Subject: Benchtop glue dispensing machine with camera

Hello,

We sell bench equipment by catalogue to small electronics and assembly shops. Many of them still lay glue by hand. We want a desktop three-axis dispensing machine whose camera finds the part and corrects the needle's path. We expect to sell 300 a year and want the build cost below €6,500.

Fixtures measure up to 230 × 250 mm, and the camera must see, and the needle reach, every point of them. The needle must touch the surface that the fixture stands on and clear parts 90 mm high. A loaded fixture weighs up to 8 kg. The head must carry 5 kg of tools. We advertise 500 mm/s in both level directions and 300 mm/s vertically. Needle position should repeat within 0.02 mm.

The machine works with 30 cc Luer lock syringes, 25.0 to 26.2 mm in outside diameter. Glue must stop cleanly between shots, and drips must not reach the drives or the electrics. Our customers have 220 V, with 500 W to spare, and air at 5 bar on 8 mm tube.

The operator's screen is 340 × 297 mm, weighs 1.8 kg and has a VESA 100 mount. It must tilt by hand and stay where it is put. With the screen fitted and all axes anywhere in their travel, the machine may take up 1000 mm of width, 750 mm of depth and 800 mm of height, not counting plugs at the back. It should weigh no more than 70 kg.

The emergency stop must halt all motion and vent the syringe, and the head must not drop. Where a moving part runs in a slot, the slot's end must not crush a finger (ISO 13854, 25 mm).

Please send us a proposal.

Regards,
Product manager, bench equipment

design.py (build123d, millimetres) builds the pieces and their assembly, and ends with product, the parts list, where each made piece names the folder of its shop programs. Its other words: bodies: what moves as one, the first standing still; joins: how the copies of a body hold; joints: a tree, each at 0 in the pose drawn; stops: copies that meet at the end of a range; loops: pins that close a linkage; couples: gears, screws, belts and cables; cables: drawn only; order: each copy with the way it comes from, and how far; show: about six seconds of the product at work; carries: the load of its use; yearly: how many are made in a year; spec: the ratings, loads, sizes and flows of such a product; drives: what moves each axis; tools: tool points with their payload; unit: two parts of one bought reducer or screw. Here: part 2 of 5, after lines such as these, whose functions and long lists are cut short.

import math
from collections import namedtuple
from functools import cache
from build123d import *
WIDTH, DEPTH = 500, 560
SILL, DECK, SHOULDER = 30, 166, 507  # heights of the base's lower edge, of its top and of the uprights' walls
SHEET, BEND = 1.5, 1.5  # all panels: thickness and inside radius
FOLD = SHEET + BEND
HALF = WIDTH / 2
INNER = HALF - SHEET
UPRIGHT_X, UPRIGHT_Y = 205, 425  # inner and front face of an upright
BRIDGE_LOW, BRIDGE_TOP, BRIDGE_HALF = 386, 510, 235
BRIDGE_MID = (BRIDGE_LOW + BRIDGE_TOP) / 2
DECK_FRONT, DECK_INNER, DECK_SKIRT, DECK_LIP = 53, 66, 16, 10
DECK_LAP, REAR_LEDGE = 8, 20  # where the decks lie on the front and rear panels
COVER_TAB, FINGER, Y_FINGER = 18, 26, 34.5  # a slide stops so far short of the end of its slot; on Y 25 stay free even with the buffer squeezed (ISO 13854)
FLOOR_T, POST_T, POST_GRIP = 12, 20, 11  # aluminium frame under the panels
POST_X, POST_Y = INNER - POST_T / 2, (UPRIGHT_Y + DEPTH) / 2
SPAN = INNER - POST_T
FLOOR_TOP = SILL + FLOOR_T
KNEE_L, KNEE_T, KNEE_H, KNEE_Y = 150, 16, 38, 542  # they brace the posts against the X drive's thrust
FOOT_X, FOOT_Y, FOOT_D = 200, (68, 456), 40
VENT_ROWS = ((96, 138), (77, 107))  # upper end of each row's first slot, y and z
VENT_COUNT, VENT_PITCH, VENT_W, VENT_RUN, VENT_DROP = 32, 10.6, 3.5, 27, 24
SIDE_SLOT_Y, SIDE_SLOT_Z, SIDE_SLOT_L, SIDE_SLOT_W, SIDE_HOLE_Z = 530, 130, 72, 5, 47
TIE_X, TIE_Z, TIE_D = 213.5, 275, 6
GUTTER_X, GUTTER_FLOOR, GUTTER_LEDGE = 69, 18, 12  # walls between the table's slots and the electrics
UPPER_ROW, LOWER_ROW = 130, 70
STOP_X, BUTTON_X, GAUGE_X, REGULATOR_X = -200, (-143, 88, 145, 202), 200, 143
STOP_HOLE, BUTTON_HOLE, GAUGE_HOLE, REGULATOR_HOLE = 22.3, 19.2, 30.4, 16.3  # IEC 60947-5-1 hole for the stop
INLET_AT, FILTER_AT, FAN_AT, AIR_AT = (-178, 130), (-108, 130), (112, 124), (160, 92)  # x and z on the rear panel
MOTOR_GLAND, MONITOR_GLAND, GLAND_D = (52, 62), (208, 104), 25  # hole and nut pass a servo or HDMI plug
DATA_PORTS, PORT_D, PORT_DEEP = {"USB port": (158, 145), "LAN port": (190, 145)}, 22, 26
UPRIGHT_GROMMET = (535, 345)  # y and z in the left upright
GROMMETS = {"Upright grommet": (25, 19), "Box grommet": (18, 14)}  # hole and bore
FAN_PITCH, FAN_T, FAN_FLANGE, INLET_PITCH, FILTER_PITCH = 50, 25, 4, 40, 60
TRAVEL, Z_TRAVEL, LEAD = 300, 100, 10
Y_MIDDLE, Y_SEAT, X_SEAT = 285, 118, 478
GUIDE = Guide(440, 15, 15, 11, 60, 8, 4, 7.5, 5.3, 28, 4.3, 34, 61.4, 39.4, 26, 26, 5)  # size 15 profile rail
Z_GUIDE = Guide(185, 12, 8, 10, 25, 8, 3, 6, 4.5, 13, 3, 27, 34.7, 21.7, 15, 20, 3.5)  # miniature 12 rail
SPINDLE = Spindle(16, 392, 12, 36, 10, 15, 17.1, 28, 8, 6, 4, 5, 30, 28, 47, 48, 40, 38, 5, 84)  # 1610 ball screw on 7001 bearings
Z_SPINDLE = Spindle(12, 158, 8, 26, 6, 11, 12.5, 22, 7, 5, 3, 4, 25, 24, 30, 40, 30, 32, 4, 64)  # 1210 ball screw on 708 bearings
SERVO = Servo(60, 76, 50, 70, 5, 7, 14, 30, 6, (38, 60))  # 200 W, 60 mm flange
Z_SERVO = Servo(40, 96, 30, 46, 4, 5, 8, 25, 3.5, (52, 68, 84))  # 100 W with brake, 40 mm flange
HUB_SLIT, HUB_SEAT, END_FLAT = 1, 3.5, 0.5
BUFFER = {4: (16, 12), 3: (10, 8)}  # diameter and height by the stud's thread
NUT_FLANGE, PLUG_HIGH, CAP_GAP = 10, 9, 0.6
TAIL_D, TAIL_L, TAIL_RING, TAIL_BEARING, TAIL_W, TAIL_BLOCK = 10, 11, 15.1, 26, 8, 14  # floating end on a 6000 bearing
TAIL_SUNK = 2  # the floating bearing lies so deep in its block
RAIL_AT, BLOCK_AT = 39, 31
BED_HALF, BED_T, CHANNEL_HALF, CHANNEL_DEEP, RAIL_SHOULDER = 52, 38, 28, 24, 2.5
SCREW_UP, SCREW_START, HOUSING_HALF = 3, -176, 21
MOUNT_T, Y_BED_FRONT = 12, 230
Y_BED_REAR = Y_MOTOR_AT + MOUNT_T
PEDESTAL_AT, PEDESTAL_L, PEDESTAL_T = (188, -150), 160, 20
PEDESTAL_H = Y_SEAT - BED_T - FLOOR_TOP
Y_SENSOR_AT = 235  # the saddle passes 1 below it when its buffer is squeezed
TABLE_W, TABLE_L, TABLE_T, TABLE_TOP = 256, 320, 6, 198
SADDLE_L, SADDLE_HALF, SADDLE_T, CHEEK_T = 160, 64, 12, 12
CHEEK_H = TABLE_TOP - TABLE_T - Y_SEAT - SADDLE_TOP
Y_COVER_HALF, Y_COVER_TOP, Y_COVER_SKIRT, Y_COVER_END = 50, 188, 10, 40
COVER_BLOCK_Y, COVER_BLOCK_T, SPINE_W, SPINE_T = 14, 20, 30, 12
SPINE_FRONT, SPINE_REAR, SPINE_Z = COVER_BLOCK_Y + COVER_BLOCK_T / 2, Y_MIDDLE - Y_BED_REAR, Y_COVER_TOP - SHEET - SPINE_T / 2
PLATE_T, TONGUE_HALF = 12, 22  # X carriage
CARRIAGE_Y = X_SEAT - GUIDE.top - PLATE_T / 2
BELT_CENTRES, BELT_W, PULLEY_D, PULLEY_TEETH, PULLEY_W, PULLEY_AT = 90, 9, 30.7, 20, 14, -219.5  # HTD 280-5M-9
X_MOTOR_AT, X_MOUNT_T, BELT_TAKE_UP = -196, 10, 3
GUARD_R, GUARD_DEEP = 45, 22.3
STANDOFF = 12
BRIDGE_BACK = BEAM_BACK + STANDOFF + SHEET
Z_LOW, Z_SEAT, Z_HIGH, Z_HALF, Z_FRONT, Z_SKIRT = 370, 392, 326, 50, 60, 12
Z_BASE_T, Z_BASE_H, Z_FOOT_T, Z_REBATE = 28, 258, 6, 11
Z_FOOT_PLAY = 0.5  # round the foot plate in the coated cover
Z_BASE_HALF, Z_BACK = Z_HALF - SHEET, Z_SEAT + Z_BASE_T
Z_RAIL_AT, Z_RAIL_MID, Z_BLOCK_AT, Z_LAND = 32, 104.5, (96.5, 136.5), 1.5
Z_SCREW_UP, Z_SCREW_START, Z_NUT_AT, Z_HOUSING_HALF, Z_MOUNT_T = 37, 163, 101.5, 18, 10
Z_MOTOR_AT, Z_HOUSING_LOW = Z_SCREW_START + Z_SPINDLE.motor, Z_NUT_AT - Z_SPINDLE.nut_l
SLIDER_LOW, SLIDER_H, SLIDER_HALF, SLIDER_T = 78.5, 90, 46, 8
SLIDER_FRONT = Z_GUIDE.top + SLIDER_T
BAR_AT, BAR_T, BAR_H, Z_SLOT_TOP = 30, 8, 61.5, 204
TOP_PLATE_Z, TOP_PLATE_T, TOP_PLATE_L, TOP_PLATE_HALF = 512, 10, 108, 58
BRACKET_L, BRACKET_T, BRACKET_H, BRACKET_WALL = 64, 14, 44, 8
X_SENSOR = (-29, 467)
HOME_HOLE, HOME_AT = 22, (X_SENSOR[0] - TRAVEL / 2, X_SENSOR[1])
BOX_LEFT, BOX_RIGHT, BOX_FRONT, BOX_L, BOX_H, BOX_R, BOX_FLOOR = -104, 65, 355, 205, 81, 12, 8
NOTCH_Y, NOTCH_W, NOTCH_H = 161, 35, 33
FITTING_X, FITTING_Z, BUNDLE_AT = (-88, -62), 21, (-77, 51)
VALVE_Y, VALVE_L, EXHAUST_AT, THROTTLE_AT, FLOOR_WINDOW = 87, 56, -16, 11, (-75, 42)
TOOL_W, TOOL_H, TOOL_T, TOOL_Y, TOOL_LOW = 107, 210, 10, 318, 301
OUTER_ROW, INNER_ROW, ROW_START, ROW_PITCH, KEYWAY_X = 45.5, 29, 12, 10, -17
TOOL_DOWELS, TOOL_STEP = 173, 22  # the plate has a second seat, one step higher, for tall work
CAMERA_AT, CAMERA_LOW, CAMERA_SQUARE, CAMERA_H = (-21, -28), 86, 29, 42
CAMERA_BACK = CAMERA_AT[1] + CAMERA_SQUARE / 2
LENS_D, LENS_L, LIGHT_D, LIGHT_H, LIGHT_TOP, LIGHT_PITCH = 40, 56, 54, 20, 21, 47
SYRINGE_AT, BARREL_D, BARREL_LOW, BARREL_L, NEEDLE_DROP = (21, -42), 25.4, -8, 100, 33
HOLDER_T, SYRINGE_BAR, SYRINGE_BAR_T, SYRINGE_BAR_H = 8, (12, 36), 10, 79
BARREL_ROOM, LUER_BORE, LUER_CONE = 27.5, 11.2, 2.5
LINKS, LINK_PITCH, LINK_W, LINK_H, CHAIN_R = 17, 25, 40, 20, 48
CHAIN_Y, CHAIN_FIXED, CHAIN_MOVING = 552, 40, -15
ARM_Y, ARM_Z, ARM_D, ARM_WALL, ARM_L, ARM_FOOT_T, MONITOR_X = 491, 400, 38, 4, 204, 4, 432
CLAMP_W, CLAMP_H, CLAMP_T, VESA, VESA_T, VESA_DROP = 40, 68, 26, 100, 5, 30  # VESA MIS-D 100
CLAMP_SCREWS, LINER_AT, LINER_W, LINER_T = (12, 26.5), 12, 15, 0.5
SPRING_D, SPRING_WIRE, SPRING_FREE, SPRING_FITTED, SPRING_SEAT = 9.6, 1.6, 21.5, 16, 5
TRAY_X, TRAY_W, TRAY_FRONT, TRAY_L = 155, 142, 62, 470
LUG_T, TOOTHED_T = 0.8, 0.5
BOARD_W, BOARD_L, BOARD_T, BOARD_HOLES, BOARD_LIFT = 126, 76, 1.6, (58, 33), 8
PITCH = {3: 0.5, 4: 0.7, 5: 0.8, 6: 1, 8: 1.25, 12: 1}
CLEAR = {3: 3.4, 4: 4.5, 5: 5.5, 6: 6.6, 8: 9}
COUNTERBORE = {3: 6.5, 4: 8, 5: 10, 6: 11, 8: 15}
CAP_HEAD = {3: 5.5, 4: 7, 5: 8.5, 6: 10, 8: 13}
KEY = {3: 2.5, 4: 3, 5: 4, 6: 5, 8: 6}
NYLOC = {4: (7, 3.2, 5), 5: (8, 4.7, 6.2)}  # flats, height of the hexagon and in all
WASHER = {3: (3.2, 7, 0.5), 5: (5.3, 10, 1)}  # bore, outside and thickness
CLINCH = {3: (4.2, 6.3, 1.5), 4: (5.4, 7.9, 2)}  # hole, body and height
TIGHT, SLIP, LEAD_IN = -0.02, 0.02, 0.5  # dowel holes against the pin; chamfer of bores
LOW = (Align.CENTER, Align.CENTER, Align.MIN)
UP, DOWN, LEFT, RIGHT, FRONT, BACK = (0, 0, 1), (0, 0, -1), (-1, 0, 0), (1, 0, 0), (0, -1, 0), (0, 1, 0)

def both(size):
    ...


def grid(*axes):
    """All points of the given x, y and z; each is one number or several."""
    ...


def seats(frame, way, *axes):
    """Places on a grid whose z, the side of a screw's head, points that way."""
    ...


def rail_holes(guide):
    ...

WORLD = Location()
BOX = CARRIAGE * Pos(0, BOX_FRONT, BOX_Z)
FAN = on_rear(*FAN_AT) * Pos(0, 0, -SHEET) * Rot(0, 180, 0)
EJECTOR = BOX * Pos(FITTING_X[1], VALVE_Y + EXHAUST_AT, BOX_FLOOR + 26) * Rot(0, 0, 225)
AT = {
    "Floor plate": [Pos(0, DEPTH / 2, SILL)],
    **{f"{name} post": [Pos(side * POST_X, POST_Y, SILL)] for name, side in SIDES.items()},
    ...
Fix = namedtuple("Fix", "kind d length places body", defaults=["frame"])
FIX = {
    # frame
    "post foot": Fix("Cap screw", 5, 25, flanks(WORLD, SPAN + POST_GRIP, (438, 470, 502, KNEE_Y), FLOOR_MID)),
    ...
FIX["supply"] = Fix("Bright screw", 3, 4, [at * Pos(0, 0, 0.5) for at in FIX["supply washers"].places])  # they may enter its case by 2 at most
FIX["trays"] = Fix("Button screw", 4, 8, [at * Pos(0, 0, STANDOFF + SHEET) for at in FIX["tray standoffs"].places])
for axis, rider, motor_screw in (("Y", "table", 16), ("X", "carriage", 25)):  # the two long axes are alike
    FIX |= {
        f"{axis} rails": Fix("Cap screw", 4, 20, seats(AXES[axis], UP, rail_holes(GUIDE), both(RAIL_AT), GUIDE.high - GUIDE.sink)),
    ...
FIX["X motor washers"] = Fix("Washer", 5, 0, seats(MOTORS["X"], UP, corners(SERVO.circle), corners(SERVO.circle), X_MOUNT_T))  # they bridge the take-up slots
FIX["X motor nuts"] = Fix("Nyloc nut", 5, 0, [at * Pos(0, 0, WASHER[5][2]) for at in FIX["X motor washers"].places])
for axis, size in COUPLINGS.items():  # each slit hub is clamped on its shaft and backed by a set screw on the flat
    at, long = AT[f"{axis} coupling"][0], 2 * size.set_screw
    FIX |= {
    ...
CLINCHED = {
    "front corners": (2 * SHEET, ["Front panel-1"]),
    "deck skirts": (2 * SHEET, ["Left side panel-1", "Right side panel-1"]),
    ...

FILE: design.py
FIX |= {f"{name} nuts": Fix("Clinch nut", FIX[name].d, 0, [at * Pos(0, 0, -grip) * Rot(180, 0, 0) for at in FIX[name].places]) for name, (grip, _) in CLINCHED.items()}
FIX["board posts"] = Fix("Clinch standoff", 3, BOARD_LIFT, [at * Pos(0, 0, -BOARD_T - BOARD_LIFT) for at in FIX["board"].places])
FIX["fan nuts"] = Fix("Nyloc nut", 4, 0, seats(FAN, UP, both(FAN_PITCH / 2), both(FAN_PITCH / 2), FAN_FLANGE))


# ================================================================ Features that many pieces have
def block(xs, ys, zs, mode=Mode.ADD):
    """A box between two x, two y and two z."""
    with Locations(tuple(sum(ends) / 2 for ends in (xs, ys, zs))):
        Box(*[abs(b - a) for a, b in (xs, ys, zs)], mode=mode)


def rod(d, start, end, at=(0, 0), plane=Plane.XY, mode=Mode.ADD):
    """A cylinder along a plane's normal."""
    with Locations(plane.location * Pos(*at, (start + end) / 2)):
        Cylinder(d / 2, abs(end - start), mode=mode)


def bore(d, start, end, at=(0, 0), plane=Plane.XY):
    rod(d, start, end, at, plane, Mode.SUBTRACT)


def slab(wide, high, corner, start, end, at=(0, 0), mode=Mode.ADD):
    """A rounded rectangle between two z."""
    with BuildSketch(Plane.XY.offset(start), mode=Mode.PRIVATE) as outline:
        with Locations(at):
            RectangleRounded(wide, high, corner)
    extrude(outline.sketch, end - start, mode=mode)


def hexagon(flats, start, end, mode=Mode.ADD):
    with BuildSketch(Plane.XY.offset(start), mode=Mode.PRIVATE) as outline:
        RegularPolygon(flats / 2, 6, major_radius=False)
    extrude(outline.sketch, end - start, mode=mode)


def turned(*profile, mode=Mode.ADD):
    """A profile of radii and heights, revolved about z."""
    with BuildSketch(Plane.XZ, mode=Mode.PRIVATE) as section:
        Polygon(*profile, align=None)
    revolve(section.sketch, Axis.Z, mode=mode)


def seat_bore(d, mouth, floor, lead_in=LEAD_IN):
    """A fitting bore along z with its lead-in."""
    inward = math.copysign(lead_in, floor - mouth)
    turned((0, mouth), (d / 2 + lead_in, mouth), (d / 2, mouth + inward), (d / 2, floor), (0, floor), mode=Mode.SUBTRACT)


def flange(start, end, out, way, high, radius=BEND):
    """A square bend and its flange, on the edge of the sheet's outer face from start to end."""
    with BuildSketch(Plane(start, x_dir=out, z_dir=Vector(out).cross(Vector(way))), mode=Mode.PRIVATE) as section:
        with Locations((0, radius + SHEET)):
            Circle(radius + SHEET)
            Circle(radius, mode=Mode.SUBTRACT)
        Rectangle(2 * (radius + SHEET), radius + SHEET, align=Align.MIN, mode=Mode.INTERSECT)
        with Locations((radius, radius + SHEET)):
            Rectangle(SHEET, high - radius - SHEET, align=Align.MIN)
    along = Vector(end) - Vector(start)
    extrude(section.sketch, along.length, along.normalized())


@cache
def hole_form(*profile):
    with BuildPart(mode=Mode.PRIVATE) as form:
        turned((0, profile[0][1]), *profile, *([(0, profile[-1][1])] if profile[-1][0] else []))
    return form.part.solid()


def holes(piece, sets, profile):
    """Cuts a hole of the given profile at each fastener of these sets."""
    home = AT[piece][0].inverse()
    add([home * at * hole_form(*profile(FIX[name])) for name in sets for at in FIX[name].places], mode=Mode.SUBTRACT)


def clearance(piece, *sets, sink=0):
    """Clearance holes, countersunk where the screw is, or counterbored so far above the head's seat."""
    def profile(fix):
        r = CLEAR[fix.d] / 2
        if fix.kind == "Countersunk screw":
            return (1.13 * fix.d, 0), (r, r - 1.13 * fix.d), (r, -fix.length)
        return *([(COUNTERBORE[fix.d] / 2, sink), (COUNTERBORE[fix.d] / 2, 0)] if sink else []), (r, 0), (r, -fix.length)
    holes(piece, sets, profile)


def tapped(piece, *sets, through=False):
    """Tapped holes; a blind one is threaded two pitches past the screw's tip and drilled two more."""
    def profile(fix):
        r, pitch = fix.d / 2, PITCH[fix.d]
        thread, core = fix.length + 2 * pitch, r - pitch / 2
        if through:
            return (r, 0), (r, -thread - 6)
        return (r, 0), (r, -thread), (core, -thread), (core, -thread - 2 * pitch), (0, -thread - 2 * pitch - core * math.tan(math.radians(20)))
    holes(piece, sets, profile)


def dowel_hole(fix, fit, through=False):
    r, deep = (fix.d + fit) / 2, fix.length / 2 + (6 if through else 1.5)
    way = -1 if fit == TIGHT else 1
    return (r, -way * deep), (r, way * deep), (0, way * (deep + r * math.tan(math.radians(20))))


def reamed(piece, fit, *sets, through=False):
    """Dowel holes, TIGHT in the piece that keeps the pin and SLIP in the other."""
    holes(piece, sets, lambda fix: dowel_hole(fix, fit, through))


def clinched(piece, *sets):
    holes(piece, [f"{name} nuts" for name in sets], lambda fix: ((CLINCH[fix.d][0] / 2, 0), (CLINCH[fix.d][0] / 2, -SHEET)))


def stud_hole(piece):
    holes(piece, ["earth studs"], lambda fix: ((fix.d / 2, SHEET), (fix.d / 2, 0)))


def handed(side):
    """Turns the right-hand piece that has been drawn so far into the left-hand one."""
    if side == "Left":
        mirror(about=Plane.YZ, mode=Mode.REPLACE)


def near(items, *points):
    """The vertices or edges that lie nearest to these points."""
    return [items.sort_by_distance(point)[0] for point in points]


# ================================================================ Frame
def make_floor_plate():
    with BuildPart() as plate:
        Box(2 * INNER, DEPTH - 2 * SHEET, FLOOR_T, align=LOW)
        for x in both(INNER):  # the posts stand in these notches and are screwed on from the side
            slab(2 * POST_T, 2 * (DEPTH - UPRIGHT_Y - SHEET + 6.5), 6.5, 0, FLOOR_T, (x, DEPTH / 2), Mode.SUBTRACT)
        with Locations(*grid(both(FOOT_X), [y - DEPTH / 2 for y in FOOT_Y], FLOOR_T)):
            Hole(4)  # M8 for the feet
        for x, wide, long in ((-TRAY_X, 120, 350), (0, 156, 290), (TRAY_X, 120, 350)):  # lightening pockets
            slab(wide, long, 12, 4, FLOOR_T, (x, (sum(FOOT_Y) - DEPTH) / 2), Mode.SUBTRACT)
        tapped("Floor plate", "pedestals", "knee feet", "tray standoffs", "earth", through=True)
        tapped("Floor plate", "post foot", "sills", "rear panel", "base tee")
        reamed("Floor plate", TIGHT, "post dowels", "pedestal dowels")
    return plate.part


def post(name):
    """It is solid up to the deck, and so closes the side panel's slot off from the mains parts."""
    with BuildPart() as plate:
        Box(POST_T, DEPTH - UPRIGHT_Y - 2 * SHEET, SHOULDER - SILL, align=LOW)
        with BuildSketch(Plane.YZ):  # lightening window, where the post is bent least
            with Locations((0, 180)):
                RectangleRounded(84, 60, 12)
        extrude(amount=POST_T, both=True, mode=Mode.SUBTRACT)
        if name == "Left post":
            with BuildSketch(Plane.YZ.offset(POST_T / 2)):  # with the guard off, a new belt is passed over the screw's pulley through this recess
                with Locations((X_SEAT + 10 - POST_Y, BRIDGE_MID - SILL)):
                    RectangleRounded(76, 50, 12)
            extrude(amount=-8.5, mode=Mode.SUBTRACT)
        clearance(name, "beam ends", "post foot", "knee ends", sink=POST_T)
        tapped(name, "sides", "left shoulder", "sills", "upright fronts", "upright backs", "rear panel", "caps", "arm")
        reamed(name, SLIP, "post dowels", "beam dowels")
    return plate.part


def make_left_post():
    return post("Left post")


def make_right_post():
    return post("Right post")


def make_knee():
    with BuildPart() as bar:
        block((-KNEE_L, 0), both(KNEE_T / 2), (0, KNEE_H))
        clearance("Knee", "knee feet", sink=KNEE_H)
        tapped("Knee", "knee ends")
    return bar.part


def make_pedestal():
    with BuildPart() as bar:
        Box(PEDESTAL_L, PEDESTAL_T, PEDESTAL_H, align=LOW)
        clearance("Pedestal", "pedestals", sink=PEDESTAL_H)
        tapped("Pedestal", "bed", "gutters")
        reamed("Pedestal", SLIP, "pedestal dowels")
        reamed("Pedestal", TIGHT, "bed dowels")
    return bar.part


def make_cable_tie_rod():
    length = DEPTH - UPRIGHT_Y - 2 * SHEET
    with BuildPart() as bar:
        Cylinder(TIE_D / 2, length)
        tapped("Cable tie rod", "tie rods")
    return bar.part


def make_y_cover_spine():
    """It bears a hand that leans on the Y cover, and the home sensor hangs from it."""
    with BuildPart() as bar:
        block(both(SPINE_W / 2), (0, SPINE_REAR - SPINE_FRONT), both(SPINE_T / 2))
        tapped("Y cover spine", "spine", "Y sensor")
    return bar.part


# ================================================================ Panels and covers
def side_panel(name):
    sill_top = DECK - SILL
    with BuildPart() as panel:
        with BuildSketch(Plane.YZ):
            Polygon((0, 0), (DEPTH, 0), (DEPTH, SHOULDER - SILL), (UPRIGHT_Y, SHOULDER - SILL), (UPRIGHT_Y, sill_top - BEND),
                    (DECK_FRONT - 0.5, sill_top - BEND), (DECK_FRONT - 0.5, sill_top), (0, sill_top), align=None)
            with Locations(*[(y + k * VENT_PITCH - VENT_RUN / 2, z - SILL - VENT_DROP / 2) for y, z in VENT_ROWS for k in range(VENT_COUNT)]):
                SlotOverall(math.hypot(VENT_RUN, VENT_DROP), VENT_W, rotation=math.degrees(math.atan2(VENT_DROP, VENT_RUN)), mode=Mode.SUBTRACT)
            with Locations((SIDE_SLOT_Y, SIDE_SLOT_Z - SILL)):
                SlotOverall(SIDE_SLOT_L, SIDE_SLOT_W, rotation=90, mode=Mode.SUBTRACT)
            with Locations((SIDE_SLOT_Y, SIDE_HOLE_Z - SILL)):
                Circle(SIDE_SLOT_W / 2, mode=Mode.SUBTRACT)
        extrude(amount=SHEET / 2, both=True)
        clearance(name, "sides", "left shoulder", "sills", "front corners", "arm")
        clinched(name, "deck skirts")
        stud_hole(name)
    return panel.part


def make_left_side_panel():
    return side_panel("Left side panel")


def make_right_side_panel():
    return side_panel("Right side panel")


def make_front_panel():
    high, ear = DECK - SILL, (FLOOR_T + 1, DECK - SILL - 9)
    with BuildPart() as panel:
        block(both(INNER), (0, SHEET), (0, high - FOLD))
        flange((-INNER, 0, high - FOLD), (INNER, 0, high - FOLD), UP, BACK, DECK_FRONT + DECK_LAP)
        block(both(DECK_INNER), (Y_MIDDLE - (TRAVEL + SADDLE_L) / 2 - Y_FINGER, DEPTH), (high - SHEET, high), Mode.SUBTRACT)  # end of the saddle's slot
        for side in both(1):  # ears for the side panels, with their reliefs
            block((side * (INNER - FOLD), side * INNER), (0, SHEET), (ear[0] - SHEET, ear[1] + SHEET), Mode.SUBTRACT)
            flange((side * (INNER - FOLD), 0, ear[0]), (side * (INNER - FOLD), 0, ear[1]), (side, 0, 0), BACK, 18)
        with BuildSketch(Plane.XZ):
            with Locations((STOP_X, UPPER_ROW - SILL)):
                Circle(STOP_HOLE / 2)
            with Locations(*[(x, UPPER_ROW - SILL) for x in BUTTON_X]):
                Circle(BUTTON_HOLE / 2)
            with Locations(*[(x, LOWER_ROW - SILL) for x in both(GAUGE_X)]):
                Rectangle(GAUGE_HOLE, GAUGE_HOLE)
            with Locations(*[(x, LOWER_ROW - SILL) for x in both(REGULATOR_X)]):
                Circle(REGULATOR_HOLE / 2)
        extrude(amount=-SHEET, mode=Mode.SUBTRACT)
        clinched("Front panel", "front corners")
        clearance("Front panel", "cover block")
        stud_hole("Front panel")
    return panel.part


def make_rear_panel():
    high = DECK - SILL
    with BuildPart() as panel:
        block(both(INNER), (-SHEET, 0), (0, high))
        for side in both(1):  # ledges for the decks
            block((side * DECK_INNER, side * UPRIGHT_X), (-SHEET, 0), (high - FOLD, high), Mode.SUBTRACT)
            flange((side * (DECK_INNER + 2), 0, high - FOLD), (side * (UPRIGHT_X - 2), 0, high - FOLD), UP, FRONT, REAR_LEDGE)
        block(both(SERVO.square / 2 + 1), (-SHEET, 0), (Y_SEAT + SCREW_UP - SERVO.square / 2 - 1 - SILL, high), Mode.SUBTRACT)
        with BuildSketch(Plane((0, 0, -SILL), x_dir=RIGHT, z_dir=FRONT)):
            with Locations(INLET_AT):
                RectangleRounded(27.5, 47.5, 1)  # IEC 60320 C14 inlet with fuse and switch
            with Locations(MOTOR_GLAND, MONITOR_GLAND):
                Circle(GLAND_D / 2 + 0.15)
            with Locations(*DATA_PORTS.values()):
                Circle(PORT_D / 2 + 0.15)
            with Locations(AIR_AT):
                Circle(6.15)
            for rise, length in ((-21, 30), (-14, 45), (-7, 53), (0, 56), (7, 53), (14, 45), (21, 30)):  # fan grille
                with Locations((FAN_AT[0], FAN_AT[1] + rise)):
                    SlotOverall(length, 4.5)
        extrude(amount=SHEET, mode=Mode.SUBTRACT)
        clearance("Rear panel", "rear panel", "fan", "filter")
        clinched("Rear panel", "deck rear", "inlet")
        stud_hole("Rear panel")
    return panel.part


def upright_cover(side):
    name, wide, deep = f"{side} upright cover", INNER - UPRIGHT_X, DEPTH - UPRIGHT_Y
    web, high = BRIDGE_LOW - DECK, SHOULDER - DECK
    with BuildPart() as cover:
        block((0, SHEET), (FOLD, deep - FOLD), (0, web))
        flange((0, FOLD, 0), (0, FOLD, web), FRONT, RIGHT, wide)
        flange((0, deep - FOLD, 0), (0, deep - FOLD, web), BACK, RIGHT, wide)
        block((10, wide), (0, SHEET), (web, high))
        block((-COVER_TAB, 10), (0, SHEET), (web + 28, web + 54))  # tab for the bridge's front cover
        block((wide - POST_T + 1 if side == "Left" else 10, wide), (deep - SHEET, deep), (web, high))  # the belt passes on the left
        handed(side)
        if side == "Left":
            bore(GROMMETS["Upright grommet"][0], -SHEET, 0, (UPRIGHT_GROMMET[0] - UPRIGHT_Y, UPRIGHT_GROMMET[1] - DECK), Plane.YZ)
        clearance(name, "upright fronts", "upright backs", "tie rods")
        clinched(name, "bridge front")
    return cover.part


def make_left_upright_cover():
    return upright_cover("Left")


def make_right_upright_cover():
    return upright_cover("Right")


def make_upright_cap():
    slot_y, slot_w = CARRIAGE_Y - UPRIGHT_Y, PLATE_T + 5
    with BuildPart() as cap:
        block((0, HALF - UPRIGHT_X), (0, DEPTH - UPRIGHT_Y), both(SHEET / 2))
        block((-COVER_TAB, 0), (0, slot_y - slot_w / 2), both(SHEET / 2))  # closes the top of the bridge up to the front cover's lip
        slab(2 * (TRAVEL / 2 + Z_HALF + 2 + FINGER - UPRIGHT_X), slot_w, 2, -SHEET, SHEET, (0, slot_y), Mode.SUBTRACT)  # end of the carriage's slot
        clearance("Upright cap", "caps")
        clinched("Upright cap", "bridge top")
    return cap.part


def deck(side):
    name, wide = f"{side} deck", HALF - BEND - DECK_INNER
    front, whole = UPRIGHT_Y - 0.5 - DECK_FRONT, DEPTH - DECK_FRONT
    with BuildPart() as cover:
        block((FOLD, wide), (0, front), (0, SHEET))
        block((FOLD, UPRIGHT_X - 0.5 - DECK_INNER), (front, whole), (0, SHEET))
        flange((wide, 0, SHEET), (wide, front, SHEET), RIGHT, DOWN, DECK_SKIRT)
        flange((FOLD, 0, 0), (FOLD, whole - 30, 0), LEFT, UP, DECK_LIP)  # keeps spilt glue out of the drive
        handed(side)
        clearance(name, "deck skirts", "deck rear")
        stud_hole(name)
    return cover.part


def make_left_deck():
    return deck("Left")


def make_right_deck():
    return deck("Right")


def gutter(side):
    """It shuts a table slot off from the electrics, catches what falls in and bears the deck's inner edge."""
    name, high, ends = f"{side} gutter", DECK - Y_SEAT + BED_T, (SHEET + 0.5, DEPTH - SHEET - 0.5)
    with BuildPart() as wall:
        block((0, SHEET), ends, (FOLD, high - FOLD))
        flange(*grid(SHEET, ends, FOLD), DOWN, LEFT, GUTTER_FLOOR)
        flange(*grid(0, (DECK_FRONT + DECK_LAP + 1, DEPTH - REAR_LEDGE - 1), high - FOLD), UP, RIGHT, GUTTER_LEDGE)
        handed(side)
        clearance(name, "gutters")
    return wall.part


def make_left_gutter():
    return gutter("Left")


def make_right_gutter():
    return gutter("Right")


def make_y_cover():
    edge = Y_COVER_HALF - FOLD
    with BuildPart() as cover:
        block(both(edge), (FOLD, DEPTH), (-SHEET, 0))
        for side in both(1):
            flange((side * edge, FOLD + 1, 0), (side * edge, DEPTH, 0), (side, 0, 0), DOWN, Y_COVER_SKIRT)
        flange((-edge, FOLD, 0), (edge, FOLD, 0), FRONT, DOWN, Y_COVER_SKIRT)
        block(both(Y_COVER_END), (0, SHEET), (DECK + 0.5 - Y_COVER_TOP, -Y_COVER_SKIRT))
        clearance("Y cover", "Y cover")
    return cover.part


def make_y_cover_block():
    with BuildPart() as bar:
        Box(2 * Y_COVER_END, COVER_BLOCK_T, Y_COVER_TOP - SHEET - DECK, align=LOW)
        clearance("Y cover block", "spine", sink=COVER_BLOCK_T)
        tapped("Y cover block", "cover block", "Y cover")
    return bar.part


def make_bridge_front_cover():
    """Its upper lip passes the uprights' tabs, so that it slides out downward behind the Z unit."""
    high, lip, top = BRIDGE_TOP - BRIDGE_LOW, CARRIAGE_Y - PLATE_T / 2 - 2 - UPRIGHT_Y + SHEET, UPRIGHT_X - COVER_TAB - 1
    with BuildPart() as cover:
        block(both(BRIDGE_HALF), (0, SHEET), (0, high))
        block(both(UPRIGHT_X + 1), (0, SHEET), (0, FOLD), Mode.SUBTRACT)
        block(both(top + SHEET), (0, SHEET), (high - FOLD, high), Mode.SUBTRACT)
        flange((-top, 0, high - FOLD), (top, 0, high - FOLD), UP, BACK, lip)
        flange((0.5 - UPRIGHT_X, 0, FOLD), (UPRIGHT_X - 0.5, 0, FOLD), DOWN, BACK, lip)
        clearance("Bridge front cover", "bridge front")
    return cover.part


def make_bridge_rear_cover():
    high, deep = BRIDGE_TOP - BRIDGE_LOW, BRIDGE_BACK - CARRIAGE_Y - PLATE_T / 2 - 2
    left, right = X_MOTOR_AT + 0.5, UPRIGHT_X - 0.5
    with BuildPart() as cover:
        block((left, right), (-SHEET, 0), (FOLD, high - FOLD))
        flange((left, 0, high - FOLD), (right, 0, high - FOLD), UP, FRONT, deep)
        flange((left, 0, FOLD), (right, 0, FOLD), DOWN, FRONT, deep)
        block(both(BRIDGE_HALF), (-deep, -8), (high - SHEET, high))  # its ends lie on the uprights' caps
        bore(HOME_HOLE, high - SHEET, high, (HOME_AT[0], HOME_AT[1] - BRIDGE_BACK))  # the X sensor loses the steel here; a nylon plug keeps fingers out
        clearance("Bridge rear cover", "bridge top", "bridge back", "chain tray")
    return cover.part


def make_chain_tray():
    start, end, wide = CHAIN_FIXED - 6, UPRIGHT_X - 0.5, LINK_W + 6.5
    with BuildPart() as tray:
        block((start, end), (FOLD, wide - FOLD), (-SHEET, 0))
        flange((start, FOLD, 0), (end, FOLD, 0), FRONT, DOWN, 32)
        flange((start, wide - FOLD, -SHEET), (end, wide - FOLD, -SHEET), BACK, UP, 12)
        clearance("Chain tray", "chain tray")
        clinched("Chain tray", "chain fixed")
    return tray.part


def tray_blank(name):
    edge = TRAY_W / 2 - FOLD
    block(both(edge), (0, TRAY_L), (0, SHEET))
    for side in both(1):
        flange((side * edge, 0, 0), (side * edge, TRAY_L, 0), (side, 0, 0), UP, 12)
    clearance(name, "trays")


def make_drive_tray():
    with BuildPart() as tray:
        tray_blank("Drive tray")
        clinched("Drive tray", "drives")
    return tray.part


def make_control_tray():
    with BuildPart() as tray:
        tray_blank("Control tray")
        clinched("Control tray", "controller", "DIN rail")
        clearance("Control tray", "supply")
        holes("Control tray", ["board posts"], lambda fix: ((CLINCH[3][0] / 2, SHEET), (CLINCH[3][0] / 2, 0)))
    return tray.part


def make_interface_board():
    with BuildPart() as board:
        Box(BOARD_W, BOARD_L, BOARD_T, align=LOW)
        with GridLocations(2 * BOARD_HOLES[0], 2 * BOARD_HOLES[1], 2, 2):
            Hole(1.6)
    return board.part


# ================================================================ X and Y drives
def bed_blank(name, axis, start, end):
    """A channel for the screw between two rail seats; the master rail lies against a shoulder."""
    block((start, end), both(BED_HALF), (-BED_T, 0))
    block((start, end), (-BED_HALF, -RAIL_AT - GUIDE.width / 2), (0, RAIL_SHOULDER))
    block((start, end), both(CHANNEL_HALF), (-CHANNEL_DEEP, 0), Mode.SUBTRACT)
    tapped(name, f"{axis} rails")
    clearance(name, f"{axis} supports", sink=8)
    reamed(name, TIGHT, f"{axis} support dowels", f"{axis} mount dowels")


def make_y_bed():
    with BuildPart() as bed:
        bed_blank("Y bed", "Y", Y_BED_REAR, Y_BED_FRONT)
        clearance("Y bed", "bed", sink=8)
        reamed("Y bed", SLIP, "bed dowels")
        tapped("Y bed", "Y mount")
    return bed.part


def make_x_beam():
    with BuildPart() as beam:
        bed_blank("X beam", "X", -SPAN, SPAN)
        slab(40, 48, 6.5, -BED_T, 0, (-SPAN, 0), Mode.SUBTRACT)  # the belt passes here
        clearance("X beam", "X mount", sink=8)
        tapped("X beam", "beam ends", "bridge standoffs")
        reamed("X beam", TIGHT, "beam dowels")
    return beam.part


def fixed_block(name, spindle, half, below, axis):
    """A matched pair of angular contact bearings stands proud even at its least width (ISO 492), so that the cap clamps their outer rings against the lip."""
    mouth = CAP_GAP - 2 * spindle.bearing_w
    block(both(half), (-below, half), (mouth, spindle.lip))
    seat_bore(spindle.bearing, mouth, 0)
    bore(spindle.bearing - 5, 0, spindle.lip)
    tapped(name, f"{axis} cap")


def make_fixed_block():
    with BuildPart() as housing:
        fixed_block("Fixed block", SPINDLE, HOUSING_HALF, CHANNEL_DEEP + SCREW_UP, "Y")
        tapped("Fixed block", "Y supports", "Y near buffer", "coupling guard")
        reamed("Fixed block", SLIP, "Y support dowels")
    return housing.part


def bearing_cap(name, spindle, half, screws):
    with BuildPart() as cap:
        slab(2 * half, 2 * half, 4, 0, spindle.cap)
        bore(spindle.bearing - 5, 0, spindle.cap)
        clearance(name, screws)
    return cap.part


def make_bearing_cap():
    return bearing_cap("Bearing cap", SPINDLE, HOUSING_HALF, "Y cap")


def bearing_spacer(spindle):
    with BuildPart() as ring:
        rod(math.floor(spindle.ring), 0, spindle.spacer)
        bore(spindle.journal + 0.1, 0, spindle.spacer)
    return ring.part


def make_bearing_spacer():
    return bearing_spacer(SPINDLE)


def make_floating_block():
    with BuildPart() as housing:
        block(both(HOUSING_HALF), (-CHANNEL_DEEP - SCREW_UP, HOUSING_HALF), (-TAIL_SUNK, TAIL_BLOCK - TAIL_SUNK))
        seat_bore(TAIL_BEARING, -TAIL_SUNK, TAIL_BLOCK - TAIL_SUNK)
        tapped("Floating block", "Y supports", "Y far buffer")
        reamed("Floating block", SLIP, "Y support dowels")
    return housing.part


def make_nut_housing():
    with BuildPart() as housing:
        Box(2 * HOUSING_HALF, 2 * (GUIDE.top - SCREW_UP), SPINDLE.nut_l, align=LOW)
        seat_bore(SPINDLE.nut + 0.1, 0, SPINDLE.nut_l)
        tapped("Nut housing", "Y nut", "Y housing")
    return housing.part


def make_y_motor_mount():
    """It also carries the rear end of the Y cover."""
    with BuildPart() as mount:
        block(both(Y_COVER_HALF - 4), (-BED_T - SCREW_UP, Y_COVER_TOP - SHEET - Y_SEAT - SCREW_UP), (0, MOUNT_T))
        seat_bore(SERVO.pilot + 0.04, 0, MOUNT_T)  # 60 mm servo flange
        tapped("Y motor mount", "Y motor", through=True)
        clearance("Y motor mount", "Y mount", sink=8)
        clearance("Y motor mount", "spine")
        reamed("Y motor mount", SLIP, "Y mount dowels", through=True)
        tapped("Y motor mount", "Y cover")
    return mount.part


def shaft_guard(name, end):
    """It reaches from the bearing block over the screw's driven end; the slide passes above it."""
    edge = HOUSING_HALF - FOLD
    with BuildPart() as guard:
        block(both(edge), (-SHEET, 0), (end, SPINDLE.lip))
        for side in both(1):
            flange((side * edge, 0, end), (side * edge, 0, -2 * SPINDLE.bearing_w - SPINDLE.cap - 1), (side, 0, 0), FRONT, 28)
        clearance(name, name.lower())
    return guard.part


def make_coupling_guard():
    return shaft_guard("Coupling guard", MOUNT_T + 1 - SPINDLE.motor)


def make_pulley_guard():
    return shaft_guard("Pulley guard", 1 - SPAN - SCREW_START)


def guard_outline(inset, start, end, mode=Mode.ADD):
    reach = BELT_CENTRES - SCREW_UP - BED_T
    with BuildSketch(Plane.XY.offset(start), mode=Mode.PRIVATE) as outline:
        with BuildLine():
            r = GUARD_R - inset
            Polyline((0, r), (-reach, r), (-reach, -r), (0, -r))
            ThreePointArc((0, -r), (r, 0), (0, r))
        make_face()
    extrude(outline.sketch, end - start, UP, mode=mode)


def make_x_motor_mount():
    """The motor slides in it to tension the belt."""
    with BuildPart() as mount:
        guard_outline(0, 0, X_MOUNT_T)
        with BuildSketch():
            SlotCenterToCenter(2 * BELT_TAKE_UP, SERVO.pilot + 0.2)  # 60 mm servo flange
            with PolarLocations(SERVO.circle / 2, 4, 45, rotate=False):
                SlotCenterToCenter(2 * BELT_TAKE_UP, CLEAR[SERVO.screw])
        extrude(amount=X_MOUNT_T, mode=Mode.SUBTRACT)
        tapped("X motor mount", "guard", through=True)
        tapped("X motor mount", "X mount")
        reamed("X motor mount", SLIP, "X mount dowels")
    return mount.part


def make_belt_guard():
    with BuildPart() as guard:
        guard_outline(0, 0, GUARD_DEEP)
        guard_outline(2.5, 0, GUARD_DEEP - 1.4, Mode.SUBTRACT)
        with Locations(*[AT["Belt guard"][0].inverse() * at * Pos(0, 0, -5) for at in FIX["guard"].places]):
            Cylinder(5.5, GUARD_DEEP, align=LOW)
        clearance("Belt guard", "guard", sink=GUARD_DEEP)
    return guard.part


def make_saddle():
    with BuildPart() as plate:
        Box(SADDLE_L, 2 * SADDLE_HALF, SADDLE_T, align=LOW)
        clearance("Saddle", "Y blocks", "Y housing", sink=SADDLE_T)
        tapped("Saddle", "cheeks", through=True)
        tapped("Saddle", "Y flag")
        reamed("Saddle", TIGHT, "cheek dowels")
    return plate.part


def make_saddle_cheek():
    with BuildPart() as cheek:
        Box(SADDLE_L, CHEEK_T, CHEEK_H, align=LOW)
        clearance("Saddle cheek", "cheeks", sink=CHEEK_H)
        tapped("Saddle cheek", "table")
        reamed("Saddle cheek", SLIP, "cheek dowels")
    return cheek.part


def make_y_flag():
    """Its foot stands on the saddle, and its blade reaches ahead under the Y cover."""
    start, end, tip = 52, 70, Y_SENSOR_AT - TRAVEL / 2 + 2
    edge, high = FOLD - SHEET / 2, 9
    with BuildPart() as flag:
        block((start, end), (edge, 15), (0, SHEET))
        flange((start, edge, 0), (end, edge, 0), FRONT, UP, high)
        block((start, tip), both(SHEET / 2), (FOLD, high))
        clearance("Y flag", "Y flag")
    return flag.part


def make_table():
    with BuildPart() as table:
        slab(TABLE_W, TABLE_L, 2, 0, TABLE_T)
        clearance("Table", "table")
        with GridLocations(TABLE_W - 26, 100, 2, 4):
            Hole(2)  # M4 for fixtures
    return table.part

def make_x_carriage():
    top, low = TOP_PLATE_Z - BRIDGE_MID, Z_LOW + Z_FOOT_T - BRIDGE_MID
    with BuildPart() as plate:
        block(both(Z_HALF + 2), (4 - top, top), (0, PLATE_T))
        block(both(TONGUE_HALF), (low, 0), (0, PLATE_T))  # reaches under the front cover
        fillet(near(plate.edges().filter_by(Axis.Z), *grid(both(TONGUE_HALF), 4 - top, 0)), 6.5)
        clearance("X carriage", "X blocks", "X housing", sink=PLATE_T)
        tapped("X carriage", "bracket front", "Z foot")
        reamed("X carriage", TIGHT, "bracket dowels")
    return plate.part


# ================================================================ Z unit
def make_x_top_plate():
    with BuildPart() as plate:
        with BuildSketch():
            Polygon((-Z_BASE_HALF, 0), (Z_BASE_HALF, 0), (TOP_PLATE_HALF, TOP_PLATE_L), (-TOP_PLATE_HALF, TOP_PLATE_L), align=None)
        extrude(amount=TOP_PLATE_T)
        bore(13, 0, TOP_PLATE_T, (X_SENSOR[0], X_SENSOR[1] - Z_BACK))
        clearance("X top plate", "bracket front")
        tapped("X top plate", "bracket rear", through=True)
        reamed("X top plate", SLIP, "bracket dowels")
    return plate.part


def make_z_bracket():
    with BuildPart() as bracket:
        block(both(Z_BASE_HALF), (0, BRACKET_L), (0, BRACKET_T))
        block(both(Z_BASE_HALF), (0, BRACKET_WALL), (0, BRACKET_H))
        bore(12, 0, BRACKET_T, (X_SENSOR[0], X_SENSOR[1] - Z_BACK))  # M12 x 1 for the home sensor
        clearance("Z bracket", "bracket front", "bracket rear", sink=8)
        clearance("Z bracket", "Z base")
        reamed("Z bracket", SLIP, "bracket dowels")
        reamed("Z bracket", TIGHT, "Z base dowels", through=True)
    return bracket.part


def make_z_base():
    rail_edge = Z_RAIL_AT - Z_GUIDE.width / 2
    with BuildPart() as base:
        block(both(Z_BASE_HALF), (Z_FOOT_T, Z_BASE_H), (-Z_BASE_T, 0))
        block((-rail_edge, rail_edge - 0.5), (Z_FOOT_T, Z_RAIL_MID + Z_GUIDE.length / 2), (0, Z_LAND))  # the left rail lies against this land
        slab(38, 124, 9, -20, Z_LAND, (0, 88), Mode.SUBTRACT)  # lightening pocket
        for side in both(Z_BASE_HALF):  # in front of the bridge it is narrower behind the cover
            slab(2 * Z_REBATE, 2 * (TOP_PLATE_Z - Z_LOW), 9, -Z_BASE_T, -Z_SKIRT, (side, 0), Mode.SUBTRACT)
        tapped("Z base", "Z rails", "Z base", "Z foot", "Z cover", "box floor")
        clearance("Z base", "Z fixed block", "Z mount", sink=10)
        reamed("Z base", TIGHT, "Z block dowels", "Z mount dowels")
        reamed("Z base", SLIP, "Z base dowels")
    return base.part


def make_z_foot_plate():
    """It closes the housing and ties it to the carriage under the bridge."""
    half = Z_BASE_HALF - Z_FOOT_PLAY
    side = [(half, SHEET + Z_FOOT_PLAY - Z_FRONT), (half, Z_SKIRT), (TONGUE_HALF, CARRIAGE_Y + PLATE_T / 2 + 2 - Z_SEAT)]
    with BuildPart() as plate:
        with BuildSketch():
            Polygon(*side, *[(-x, y) for x, y in reversed(side)], align=None)
        extrude(amount=Z_FOOT_T)
        fillet(plate.edges().filter_by(Axis.Z).group_by(Axis.Y)[0], 3)
        slab(2 * Z_HOUSING_HALF + 10, 2 * (Z_FRONT - 9), 6.5, Z_FOOT_T / 2, Z_FOOT_T, (0, -Z_FRONT), Mode.SUBTRACT)  # the nut housing dips in here as the buffers give
        clearance("Z foot plate", "Z foot")
        tapped("Z foot plate", "Z lower buffers", through=True)
    return plate.part


def make_z_fixed_block():
    with BuildPart() as housing:
        fixed_block("Z fixed block", Z_SPINDLE, Z_HOUSING_HALF - 1, Z_SCREW_UP - Z_LAND, "Z")
        tapped("Z fixed block", "Z fixed block")
        reamed("Z fixed block", SLIP, "Z block dowels")
    return housing.part


def make_z_bearing_cap():
    return bearing_cap("Z bearing cap", Z_SPINDLE, Z_HOUSING_HALF - 1, "Z cap")


def make_z_bearing_spacer():
    return bearing_spacer(Z_SPINDLE)


def make_z_motor_mount():
    with BuildPart() as mount:
        block(both(Z_BASE_HALF - 0.5), (-Z_SCREW_UP, Z_SERVO.square / 2 + 1), (0, Z_MOUNT_T))
        fillet(mount.edges().filter_by(Axis.Z).group_by(Axis.Y)[-1], 3)
        seat_bore(Z_SERVO.pilot + 0.04, 0, Z_MOUNT_T)  # 40 mm servo flange
        tapped("Z motor mount", "Z motor", "Z upper buffers", "Z sensor", through=True)
        tapped("Z motor mount", "Z mount")
        reamed("Z motor mount", SLIP, "Z mount dowels")
    return mount.part


def make_z_slider():
    tongue = Z_HOUSING_HALF + 2
    with BuildPart() as slider:
        block(both(SLIDER_HALF + 1), (0, SLIDER_H), (0, SLIDER_T))
        block(both(tongue), (Z_HOUSING_LOW - SLIDER_LOW, 0), (0, SLIDER_T))
        fillet(near(slider.edges().filter_by(Axis.Z), *grid(both(tongue), 0, 0)), 6.5)
        slab(2 * Z_HOUSING_HALF - 1, 2 * (SLIDER_LOW + SLIDER_H - Z_NUT_AT + 1), 6.5, 0, SLIDER_T, (0, SLIDER_H), Mode.SUBTRACT)  # clears the nut's flange and the bearing block
        clearance("Z slider", "Z blocks", "Z housing", "tool bars", sink=SLIDER_T)
        reamed("Z slider", SLIP, "bar dowels", through=True)
    return slider.part


def make_z_nut_housing():
    with BuildPart() as housing:
        Box(2 * Z_HOUSING_HALF, 2 * (Z_SCREW_UP - SLIDER_FRONT), Z_SPINDLE.nut_l, align=LOW)
        seat_bore(Z_SPINDLE.nut + 0.1, 0, Z_SPINDLE.nut_l)
        tapped("Z nut housing", "Z nut", "Z housing")
    return housing.part


def make_tool_bar():
    with BuildPart() as bar:
        block(both(BAR_T / 2), (0, BAR_H), (0, Z_SEAT - TOOL_Y - TOOL_T - SLIDER_FRONT))
        tapped("Tool bar", "tool bars", "tool plate")
        tapped("Tool bar", "Z flag", through=True)
        reamed("Tool bar", TIGHT, "tool dowels", "bar dowels")
    return bar.part


def make_z_flag():
    with BuildPart() as flag:
        with BuildSketch(Plane.YZ):
            with Locations((3, 0)):
                RectangleRounded(48, 11, 2)
        extrude(amount=SHEET / 2, both=True)
        clearance("Z flag", "Z flag")
    return flag.part


def make_z_cover():
    edge, deep = Z_HALF - FOLD, Z_FRONT + Z_SKIRT
    with BuildPart() as cover:
        block(both(edge), (0, Z_HIGH - FOLD), (-SHEET, 0))
        for side in both(1):
            flange((side * edge, 0, 0), (side * edge, Z_HIGH - FOLD - 1, 0), (side, 0, 0), DOWN, deep)
            block((side * Z_BASE_HALF, side * Z_HALF), (Z_BASE_H, Z_HIGH), (-deep, -FOLD - 1))  # the flanks close the top corners
            block((side * (BAR_AT - BAR_T / 2 - 1), side * (BAR_AT + BAR_T / 2 + 1)), (Z_FOOT_T + 3, Z_SLOT_TOP), (-SHEET, 0), Mode.SUBTRACT)
        flange((-edge, Z_HIGH - FOLD, 0), (edge, Z_HIGH - FOLD, 0), BACK, DOWN, 30)
        block(both(Z_HALF), (Z_BASE_H - 0.5, Z_HIGH), (-deep, -Z_FRONT), Mode.SUBTRACT)  # clears the box floor
        block((-Z_HALF, 0), (Z_MOTOR_AT - Z_MOUNT_T - 15, Z_MOTOR_AT - Z_MOUNT_T - 1), (-deep, 8 - Z_FRONT), Mode.SUBTRACT)  # the home sensor's lead leaves here
        clearance("Z cover", "Z cover")
    return cover.part


def make_box_floor():
    with BuildPart() as floor:
        block((BOX_LEFT + SHEET, BOX_RIGHT - SHEET), (SHEET, BOX_L - SHEET), (0, BOX_FLOOR))
        slab(2 * Z_HALF + 1, 2 * (Z_SEAT + 4.5 - BOX_FRONT), 4.5, 0, BOX_FLOOR, mode=Mode.SUBTRACT)
        bore(20, 0, BOX_FLOOR, FLOOR_WINDOW)
        clearance("Box floor", "box floor")
        tapped("Box floor", "valves", "chain moving", "carriage earth", through=True)
        tapped("Box floor", "box front", "box rear", "hood")
    return floor.part


def box_wall():
    with BuildSketch(Plane.XZ, mode=Mode.PRIVATE) as outline:
        with Locations((BOX_LEFT + SHEET + 0.2, 0)):
            Rectangle(BOX_RIGHT - BOX_LEFT - 2 * SHEET - 0.4, BOX_H - SHEET - 0.2, align=Align.MIN)
        fillet(outline.vertices().group_by(Axis.Y)[-1], BOX_R - SHEET)
    extrude(outline.sketch, -SHEET)


def make_box_front_wall():
    with BuildPart() as wall:
        box_wall()
        block(both(Z_HALF + 0.4), (0, SHEET), (0, Z_HIGH - Z_BASE_H + 0.4), Mode.SUBTRACT)
        bore(GROMMETS["Box grommet"][0], -SHEET, 0, BUNDLE_AT, Plane.XZ)
        block((BUNDLE_AT[0] - 3.5, BUNDLE_AT[0] + 3.5), (0, SHEET), (BUNDLE_AT[1], BOX_H), Mode.SUBTRACT)  # the leads are laid in here, and their grommet is pressed in after
        for x in FITTING_X:
            bore(12.3, -SHEET, 0, (x, FITTING_Z), Plane.XZ)
        clearance("Box front wall", "box front")
    return wall.part


def make_box_rear_wall():
    with BuildPart() as wall:
        box_wall()
        clearance("Box rear wall", "box rear")
    return wall.part


def make_box_hood():
    left, right = BOX_LEFT + BOX_R, BOX_RIGHT - BOX_R
    with BuildPart() as hood:
        block((left, right), (0, BOX_L), (-SHEET, 0))
        flange((left, 0, 0), (left, BOX_L, 0), LEFT, DOWN, BOX_H, BOX_R - SHEET)
        flange((right, 0, 0), (right, BOX_L, 0), RIGHT, DOWN, BOX_H, BOX_R - SHEET)
        with BuildSketch(Plane.YZ.offset(BOX_LEFT)):
            with Locations((NOTCH_Y, -BOX_H)):
                RectangleRounded(NOTCH_W, 2 * NOTCH_H, 3)
            with Locations((22, -40)):
                with GridLocations(10, 0, 3, 1):
                    SlotOverall(45, 4, rotation=90)
        extrude(amount=SHEET, mode=Mode.SUBTRACT)
        throttle = (BOX.inverse() * EJECTOR * Pos(THROTTLE_AT, 0, 0)).position
        bore(8, -SHEET, 0, (throttle.X, throttle.Y))  # a screwdriver sets the suck-back through here
        clearance("Box hood", "hood")
    return hood.part


# ================================================================ Head
def make_tool_plate():
    rows = [(x, ROW_START + k * ROW_PITCH) for size, count in ((OUTER_ROW, 20), (INNER_ROW, 12)) for x in both(size) for k in range(count)]
    with BuildPart() as plate:
        with BuildSketch(Plane.XZ):
            Rectangle(TOOL_W, TOOL_H, align=(Align.CENTER, Align.MIN))
            with Locations(*rows):
                Circle(2, mode=Mode.SUBTRACT)  # M4 for the tools
        extrude(amount=-TOOL_T)
        with BuildSketch(Plane.XZ):  # keyway that keeps the camera upright at every height
            with Locations((KEYWAY_X, TOOL_H)):
                SlotOverall(290, 3.1, rotation=90)
        extrude(amount=-3, mode=Mode.SUBTRACT)
        clearance("Tool plate", "tool plate", "light holder", sink=TOOL_T)
        with Locations(*seats(WORLD, FRONT, both(BAR_AT), 0, TOOL_DOWELS - 1.5 * TOOL_STEP)):
            CounterBoreHole(CLEAR[4] / 2, COUNTERBORE[4] / 2, 4.5)
        for high in (TOOL_DOWELS, TOOL_DOWELS - TOOL_STEP):  # a hole takes the left bar's dowel and a slot the right one's, so that their pitch is free
            add(Plane((-BAR_AT, TOOL_T, high), z_dir=FRONT).location * hole_form(*dowel_hole(FIX["tool dowels"], SLIP)), mode=Mode.SUBTRACT)
            with BuildSketch(Plane.XZ.offset(-TOOL_T)):
                with Locations((BAR_AT, high)):
                    SlotOverall(6, 3.05)
            extrude(amount=5, mode=Mode.SUBTRACT)
    return plate.part


def make_camera_block():
    with BuildPart() as mount:
        block((-OUTER_ROW - 6 - CAMERA_AT[0], CAMERA_SQUARE / 2 + 1), (CAMERA_BACK, 0), (-11, 39))
        clearance("Camera block", "camera block", "camera", sink=8)
        reamed("Camera block", TIGHT, "camera dowels")
    return mount.part


def make_light_holder():
    r = LIGHT_D / 2 + 1
    with BuildPart() as holder:
        Cylinder(r, HOLDER_T, align=LOW)
        block(both(r), (0, -CAMERA_AT[1]), (0, HOLDER_T))
        bore(32, 0, HOLDER_T)
        clearance("Light holder", "light", sink=HOLDER_T)
        tapped("Light holder", "light holder")
    return holder.part


def make_syringe_bar():
    with BuildPart() as bar:
        block((0, SYRINGE_BAR[1] - SYRINGE_BAR[0]), (-SYRINGE_BAR_T, 0), (0, SYRINGE_BAR_H))
        clearance("Syringe bar", "syringe bar", sink=8)
        with Locations(*seats(WORLD, FRONT, INNER_ROW - SYRINGE_BAR[0], -SYRINGE_BAR_T, ROW_START + ROW_PITCH - BARREL_LOW)):
            CounterBoreHole(CLEAR[4] / 2, COUNTERBORE[4] / 2, 5)  # sets the bar one row lower for short needles
        tapped("Syringe bar", "syringe clamp", "syringe seat")
    return bar.part


def syringe_holder(name, outer, screws, thumb):
    left, right = [x - SYRINGE_AT[0] for x in SYRINGE_BAR]
    back = -SYRINGE_AT[1]
    with BuildSketch(mode=Mode.PRIVATE) as outline:
        with BuildLine():
            Polyline((outer, 0), (outer, 8), (right, back - 14), (right, back), (left, back), (left, back - 14), (-outer, 8), (-outer, 0))
            ThreePointArc((-outer, 0), (0, -outer), (outer, 0))
        make_face()
    extrude(outline.sketch, HOLDER_T, UP)
    clearance(name, screws, sink=HOLDER_T)
    holes(name, [thumb], lambda fix: ((fix.d / 2, 0), (fix.d / 2, -fix.length - 2)))


def make_syringe_clamp():
    with BuildPart() as clamp:
        syringe_holder("Syringe clamp", 18, "syringe clamp", "upper thumb")
        with BuildSketch() as opening:  # the thumb screw pushes a 30 cc barrel of 25 to 26.2 into a V
            Circle(BARREL_ROOM / 2)
            with PolarLocations(BARREL_D / 2, 2, 135, 180):
                Rectangle(BARREL_D, BARREL_D, align=(Align.MIN, Align.CENTER), mode=Mode.SUBTRACT)
            fillet(opening.vertices().filter_by_position(Axis.X, -BARREL_D, 0), 8)
        extrude(amount=HOLDER_T, mode=Mode.SUBTRACT)
    return clamp.part


def make_syringe_seat():
    with BuildPart() as seat:
        syringe_holder("Syringe seat", 13, "syringe seat", "lower thumb")
        seat_bore(LUER_BORE, HOLDER_T, 0, LUER_CONE)  # Luer lock collar
    return seat.part


# ================================================================ Monitor arm
def make_arm_foot():
    with BuildPart() as foot:
        with BuildSketch(Plane.YZ):
            RectangleRounded(70, 72, 6)
            Circle(5, mode=Mode.SUBTRACT)  # drains the tube when it is coated
        extrude(amount=ARM_FOOT_T)
        clearance("Arm foot", "arm")
    return foot.part


def make_arm_tube():
    with BuildPart() as tube:
        rod(ARM_D, 0, ARM_L)
        bore(ARM_D - 2 * ARM_WALL, 0, ARM_L)
        tapped("Arm tube", "tilt stop", through=True)
    return tube.part


def clamp_half(way):
    """The halves stand 2 apart, so that their springs squeeze the tube."""
    block(both(CLAMP_W / 2), (way, way * CLAMP_T), both(CLAMP_H / 2))
    bore(ARM_D + 2 * LINER_T, *both(CLAMP_W / 2), plane=Plane.YZ)


def make_tilt_saddle():
    with BuildPart() as saddle:
        clamp_half(-1)
        tapped("Tilt saddle", "tilt clamp", "VESA plate")
    return saddle.part


def make_tilt_cap():
    with BuildPart() as cap:
        clamp_half(1)
        with BuildSketch(Plane.XZ):  # the stop screw's head runs in this slot
            SlotOverall(16.8, 7.2, rotation=90)
        extrude(amount=-CLAMP_T, mode=Mode.SUBTRACT)
        with Locations(*seats(WORLD, BACK, both(CLAMP_SCREWS[0]), CLAMP_T, both(CLAMP_SCREWS[1]))):
            CounterBoreHole(CLEAR[5] / 2, math.ceil(SPRING_D + 0.5) / 2, CLAMP_T - SPRING_SEAT)
    return cap.part


def make_vesa_plate():
    with BuildPart() as plate:
        with BuildSketch(Plane.XZ):
            RectangleRounded(VESA + 24, VESA + 30, 8)
            with PolarLocations(VESA * math.sqrt(0.5), 4, 45):  # VESA 100; the slots let the screen be turned by 3 degrees
                SlotOverall(12.6, 4.6, rotation=90, mode=Mode.SUBTRACT)
        extrude(amount=-VESA_T)
        clearance("VESA plate", "VESA plate")
    return plate.part


# ================================================================ Standard parts
@cache
def make_fastener(kind, d, length):
    r = d / 2
    shank = [(0, -length), (r - 0.12 * d, -length), (r, 0.12 * d - length)]
    with BuildPart() as part:
        if kind == "Cap screw":
            turned(*shank, (r, 0), (CAP_HEAD[d] / 2, 0), (CAP_HEAD[d] / 2, 0.9 * d), (CAP_HEAD[d] / 2 - 0.08 * d, d), (0, d))
            hexagon(KEY[d], 0.45 * d, d, Mode.SUBTRACT)
        elif kind in ("Button screw", "Bright screw"):
            turned(*shank, (r, 0), (0.95 * d, 0), (0.95 * d, 0.08 * d), (0.86 * d, 0.22 * d), (0.39 * d, 0.55 * d), (0, 0.55 * d))
            hexagon(KEY[d] - 0.5, 0.22 * d, d, Mode.SUBTRACT)
        elif kind == "Countersunk screw":
            turned(*shank, (r, -0.62 * d), (1.12 * d, 0), (0, 0))
            hexagon(KEY[d] - 0.5, -0.44 * d, 0, Mode.SUBTRACT)
        elif kind == "Set screw":
            turned(*shank, (r, 0), (0, 0))
            hexagon(r, -r, 0, Mode.SUBTRACT)
        elif kind == "Thumb screw":
            turned(*shank, (r, 0), (3, 0), (3, 2.5), (4.5, 2.5), (4.5, 6), (4, 6.5), (0, 6.5))
        elif kind == "Earth screw":
            turned(*shank, (r, 0), (3.8, 0), (3.8, 0.9), (CAP_HEAD[d] / 2, 0.9), (CAP_HEAD[d] / 2, d + 0.9), (0, d + 0.9))
            hexagon(KEY[d], 2.7, d + 0.9, Mode.SUBTRACT)
        elif kind == "Toothed washer":
            turned((r + 0.15, 0), (d, 0), (d, TOOTHED_T), (r + 0.15, TOOTHED_T))
            with PolarLocations(d, 10):
                Box(2, 0.6, TOOTHED_T, align=LOW, mode=Mode.SUBTRACT)
        elif kind == "Buffer":
            pad, high = BUFFER[d]
            turned(*shank, (r, 0), (pad / 2, 0), (pad / 2, high - 0.5), (pad / 2 - 0.5, high), (0, high))
        elif kind == "Standoff":
            turned(*shank, (r, 0), (0, 0))
            hexagon(7, 0, STANDOFF)
            bore(d, STANDOFF - 8, STANDOFF)
        elif kind == "Dowel":
            rod(d, 0, length)
            chamfer(part.edges().filter_by(GeomType.CIRCLE), 0.1 * d)
        elif kind == "Clinch nut":
            hole, body, high = CLINCH[d]
            turned((r, -0.9), (hole / 2, -0.9), (hole / 2, 0), (body / 2, 0), (body / 2, high), (r, high))
        elif kind == "Clinch stud":
            turned((0, 0), (r, 0), *[(x, -z) for x, z in reversed(shank)])
        elif kind == "Clinch standoff":
            rod(CLINCH[d][0], 0, length)
            bore(d, 0, length)
        elif kind == "Washer":
            hole, outside, thick = WASHER[d]
            turned((hole / 2, 0), (outside / 2, 0), (outside / 2, thick), (hole / 2, thick))
        else:
            flats, body, high = NYLOC[d]
            hexagon(flats, 0, body)
            turned((0, body), (0.47 * flats, body), (0.4 * flats, high), (0, high))
            bore(d, 0, high)
    return part.part


def plain_nut(d, flats, start, end):
    with BuildPart() as nut:
        hexagon(flats, start, end)
        bore(d, start, end)
    return nut.part


def plain_ring(inner, outer, start, end):
    with BuildPart() as ring:
        rod(outer, start, end)
        bore(inner, start, end)
    return ring.part


def make_levelling_foot():
    with BuildPart() as foot:
        turned((0, 0), (FOOT_D / 2 - 1, 0), (FOOT_D / 2, 1), (FOOT_D / 2, 4), (13, 9), (7, 12), (4, 12), (4, FLOOR_TOP + 2), (0, FLOOR_TOP + 2))
        hexagon(13, 11, 18)
    return foot.part


def make_foot_nut():
    return plain_nut(8, 13, 0, 4)


# ================================================================ Bought drive parts
def rail_section(guide, length, play, mode):
    w, waist, high = guide.width / 2 + play, guide.waist / 2 + play, guide.high
    side = [(w, -play), (w, 0.4 * high), (waist, 0.52 * high), (waist, 0.66 * high), (w, 0.78 * high), (w, high + play)]
    with BuildSketch(Plane.YZ, mode=Mode.PRIVATE) as section:
        Polygon(*side, *[(-y, z) for y, z in reversed(side)], align=None)
    extrude(section.sketch, length / 2, both=True, mode=mode)


def rail(guide):
    with BuildPart() as bar:
        rail_section(guide, guide.length, 0, Mode.ADD)
        with Locations(*grid(rail_holes(guide), 0, guide.high)):
            CounterBoreHole(guide.screw / 2 + 0.25, guide.head / 2, guide.sink)
    return bar.part


def guide_block(guide):
    with BuildPart() as runner:
        block(both(guide.steel_l / 2), both(guide.block_w / 2), (guide.gap, guide.top))
        block(both(guide.block_l / 2), both(guide.block_w / 2 - 0.5), (guide.gap, guide.top - 0.8))  # end caps with wipers
        rail_section(guide, guide.block_l, 0.05, Mode.SUBTRACT)
        with Locations(*grid(both(guide.along / 2), both(guide.across / 2), guide.top)):
            Hole(guide.screw / 2, guide.deep)
    return runner.part


def make_rail():
    return rail(GUIDE)


def make_guide_block():
    return guide_block(GUIDE)


def make_z_rail():
    return rail(Z_GUIDE)


def make_z_guide_block():
    return guide_block(Z_GUIDE)


def screw_shaft(spindle):  # balls and their tracks are left out here, and in nuts, guides and bearings
    tip = -spindle.journal_l - spindle.end_l
    turned((0, tip), (spindle.end / 2 - LEAD_IN, tip), (spindle.end / 2, tip + LEAD_IN), (spindle.end / 2, -spindle.journal_l),
           (spindle.journal / 2 - LEAD_IN, -spindle.journal_l), (spindle.journal / 2, LEAD_IN - spindle.journal_l), (spindle.journal / 2, 0),
           (spindle.d / 2, 0), (spindle.d / 2, spindle.thread - 0.8), (spindle.d / 2 - 0.8, spindle.thread), (0, spindle.thread))
    block(both(spindle.end), (spindle.end / 2 - END_FLAT, spindle.end), (tip, -spindle.journal_l - 1), Mode.SUBTRACT)  # flat for the set screw


def make_ball_screw():
    with BuildPart() as screw:
        screw_shaft(SPINDLE)
        groove, end, r = SPINDLE.thread + TAIL_W, SPINDLE.thread + TAIL_L, TAIL_D / 2
        turned((0, SPINDLE.thread), (r, SPINDLE.thread), (r, groove), (4.8, groove), (4.8, groove + 1.1), (r, groove + 1.1),  # DIN 471 groove
               (r, end - LEAD_IN), (r - LEAD_IN, end), (0, end))
    return screw.part


def make_z_ball_screw():
    with BuildPart() as screw:
        screw_shaft(Z_SPINDLE)
    return screw.part


def ball_nut(spindle):
    with BuildPart() as nut:
        rod(spindle.flange, -NUT_FLANGE, 0)
        block(both(spindle.flat / 2), both(spindle.flange), (-NUT_FLANGE, 0), Mode.INTERSECT)
        with PolarLocations(spindle.circle / 2, 4, 45):
            Hole(CLEAR[spindle.screw] / 2)
        rod(spindle.nut, 0, spindle.nut_l)
        chamfer(nut.edges().sort_by(Axis.Z)[-1], 0.8)
        bore(spindle.d + 0.4, -NUT_FLANGE, spindle.nut_l)
    return nut.part


def make_ball_nut():
    return ball_nut(SPINDLE)


def make_z_ball_nut():
    return ball_nut(Z_SPINDLE)


def make_fixed_bearing_inner():
    return plain_ring(SPINDLE.journal, SPINDLE.ring, 0, SPINDLE.bearing_w)


def make_fixed_bearing_outer():
    return plain_ring(SPINDLE.ring + 0.6, SPINDLE.bearing, 0, SPINDLE.bearing_w)
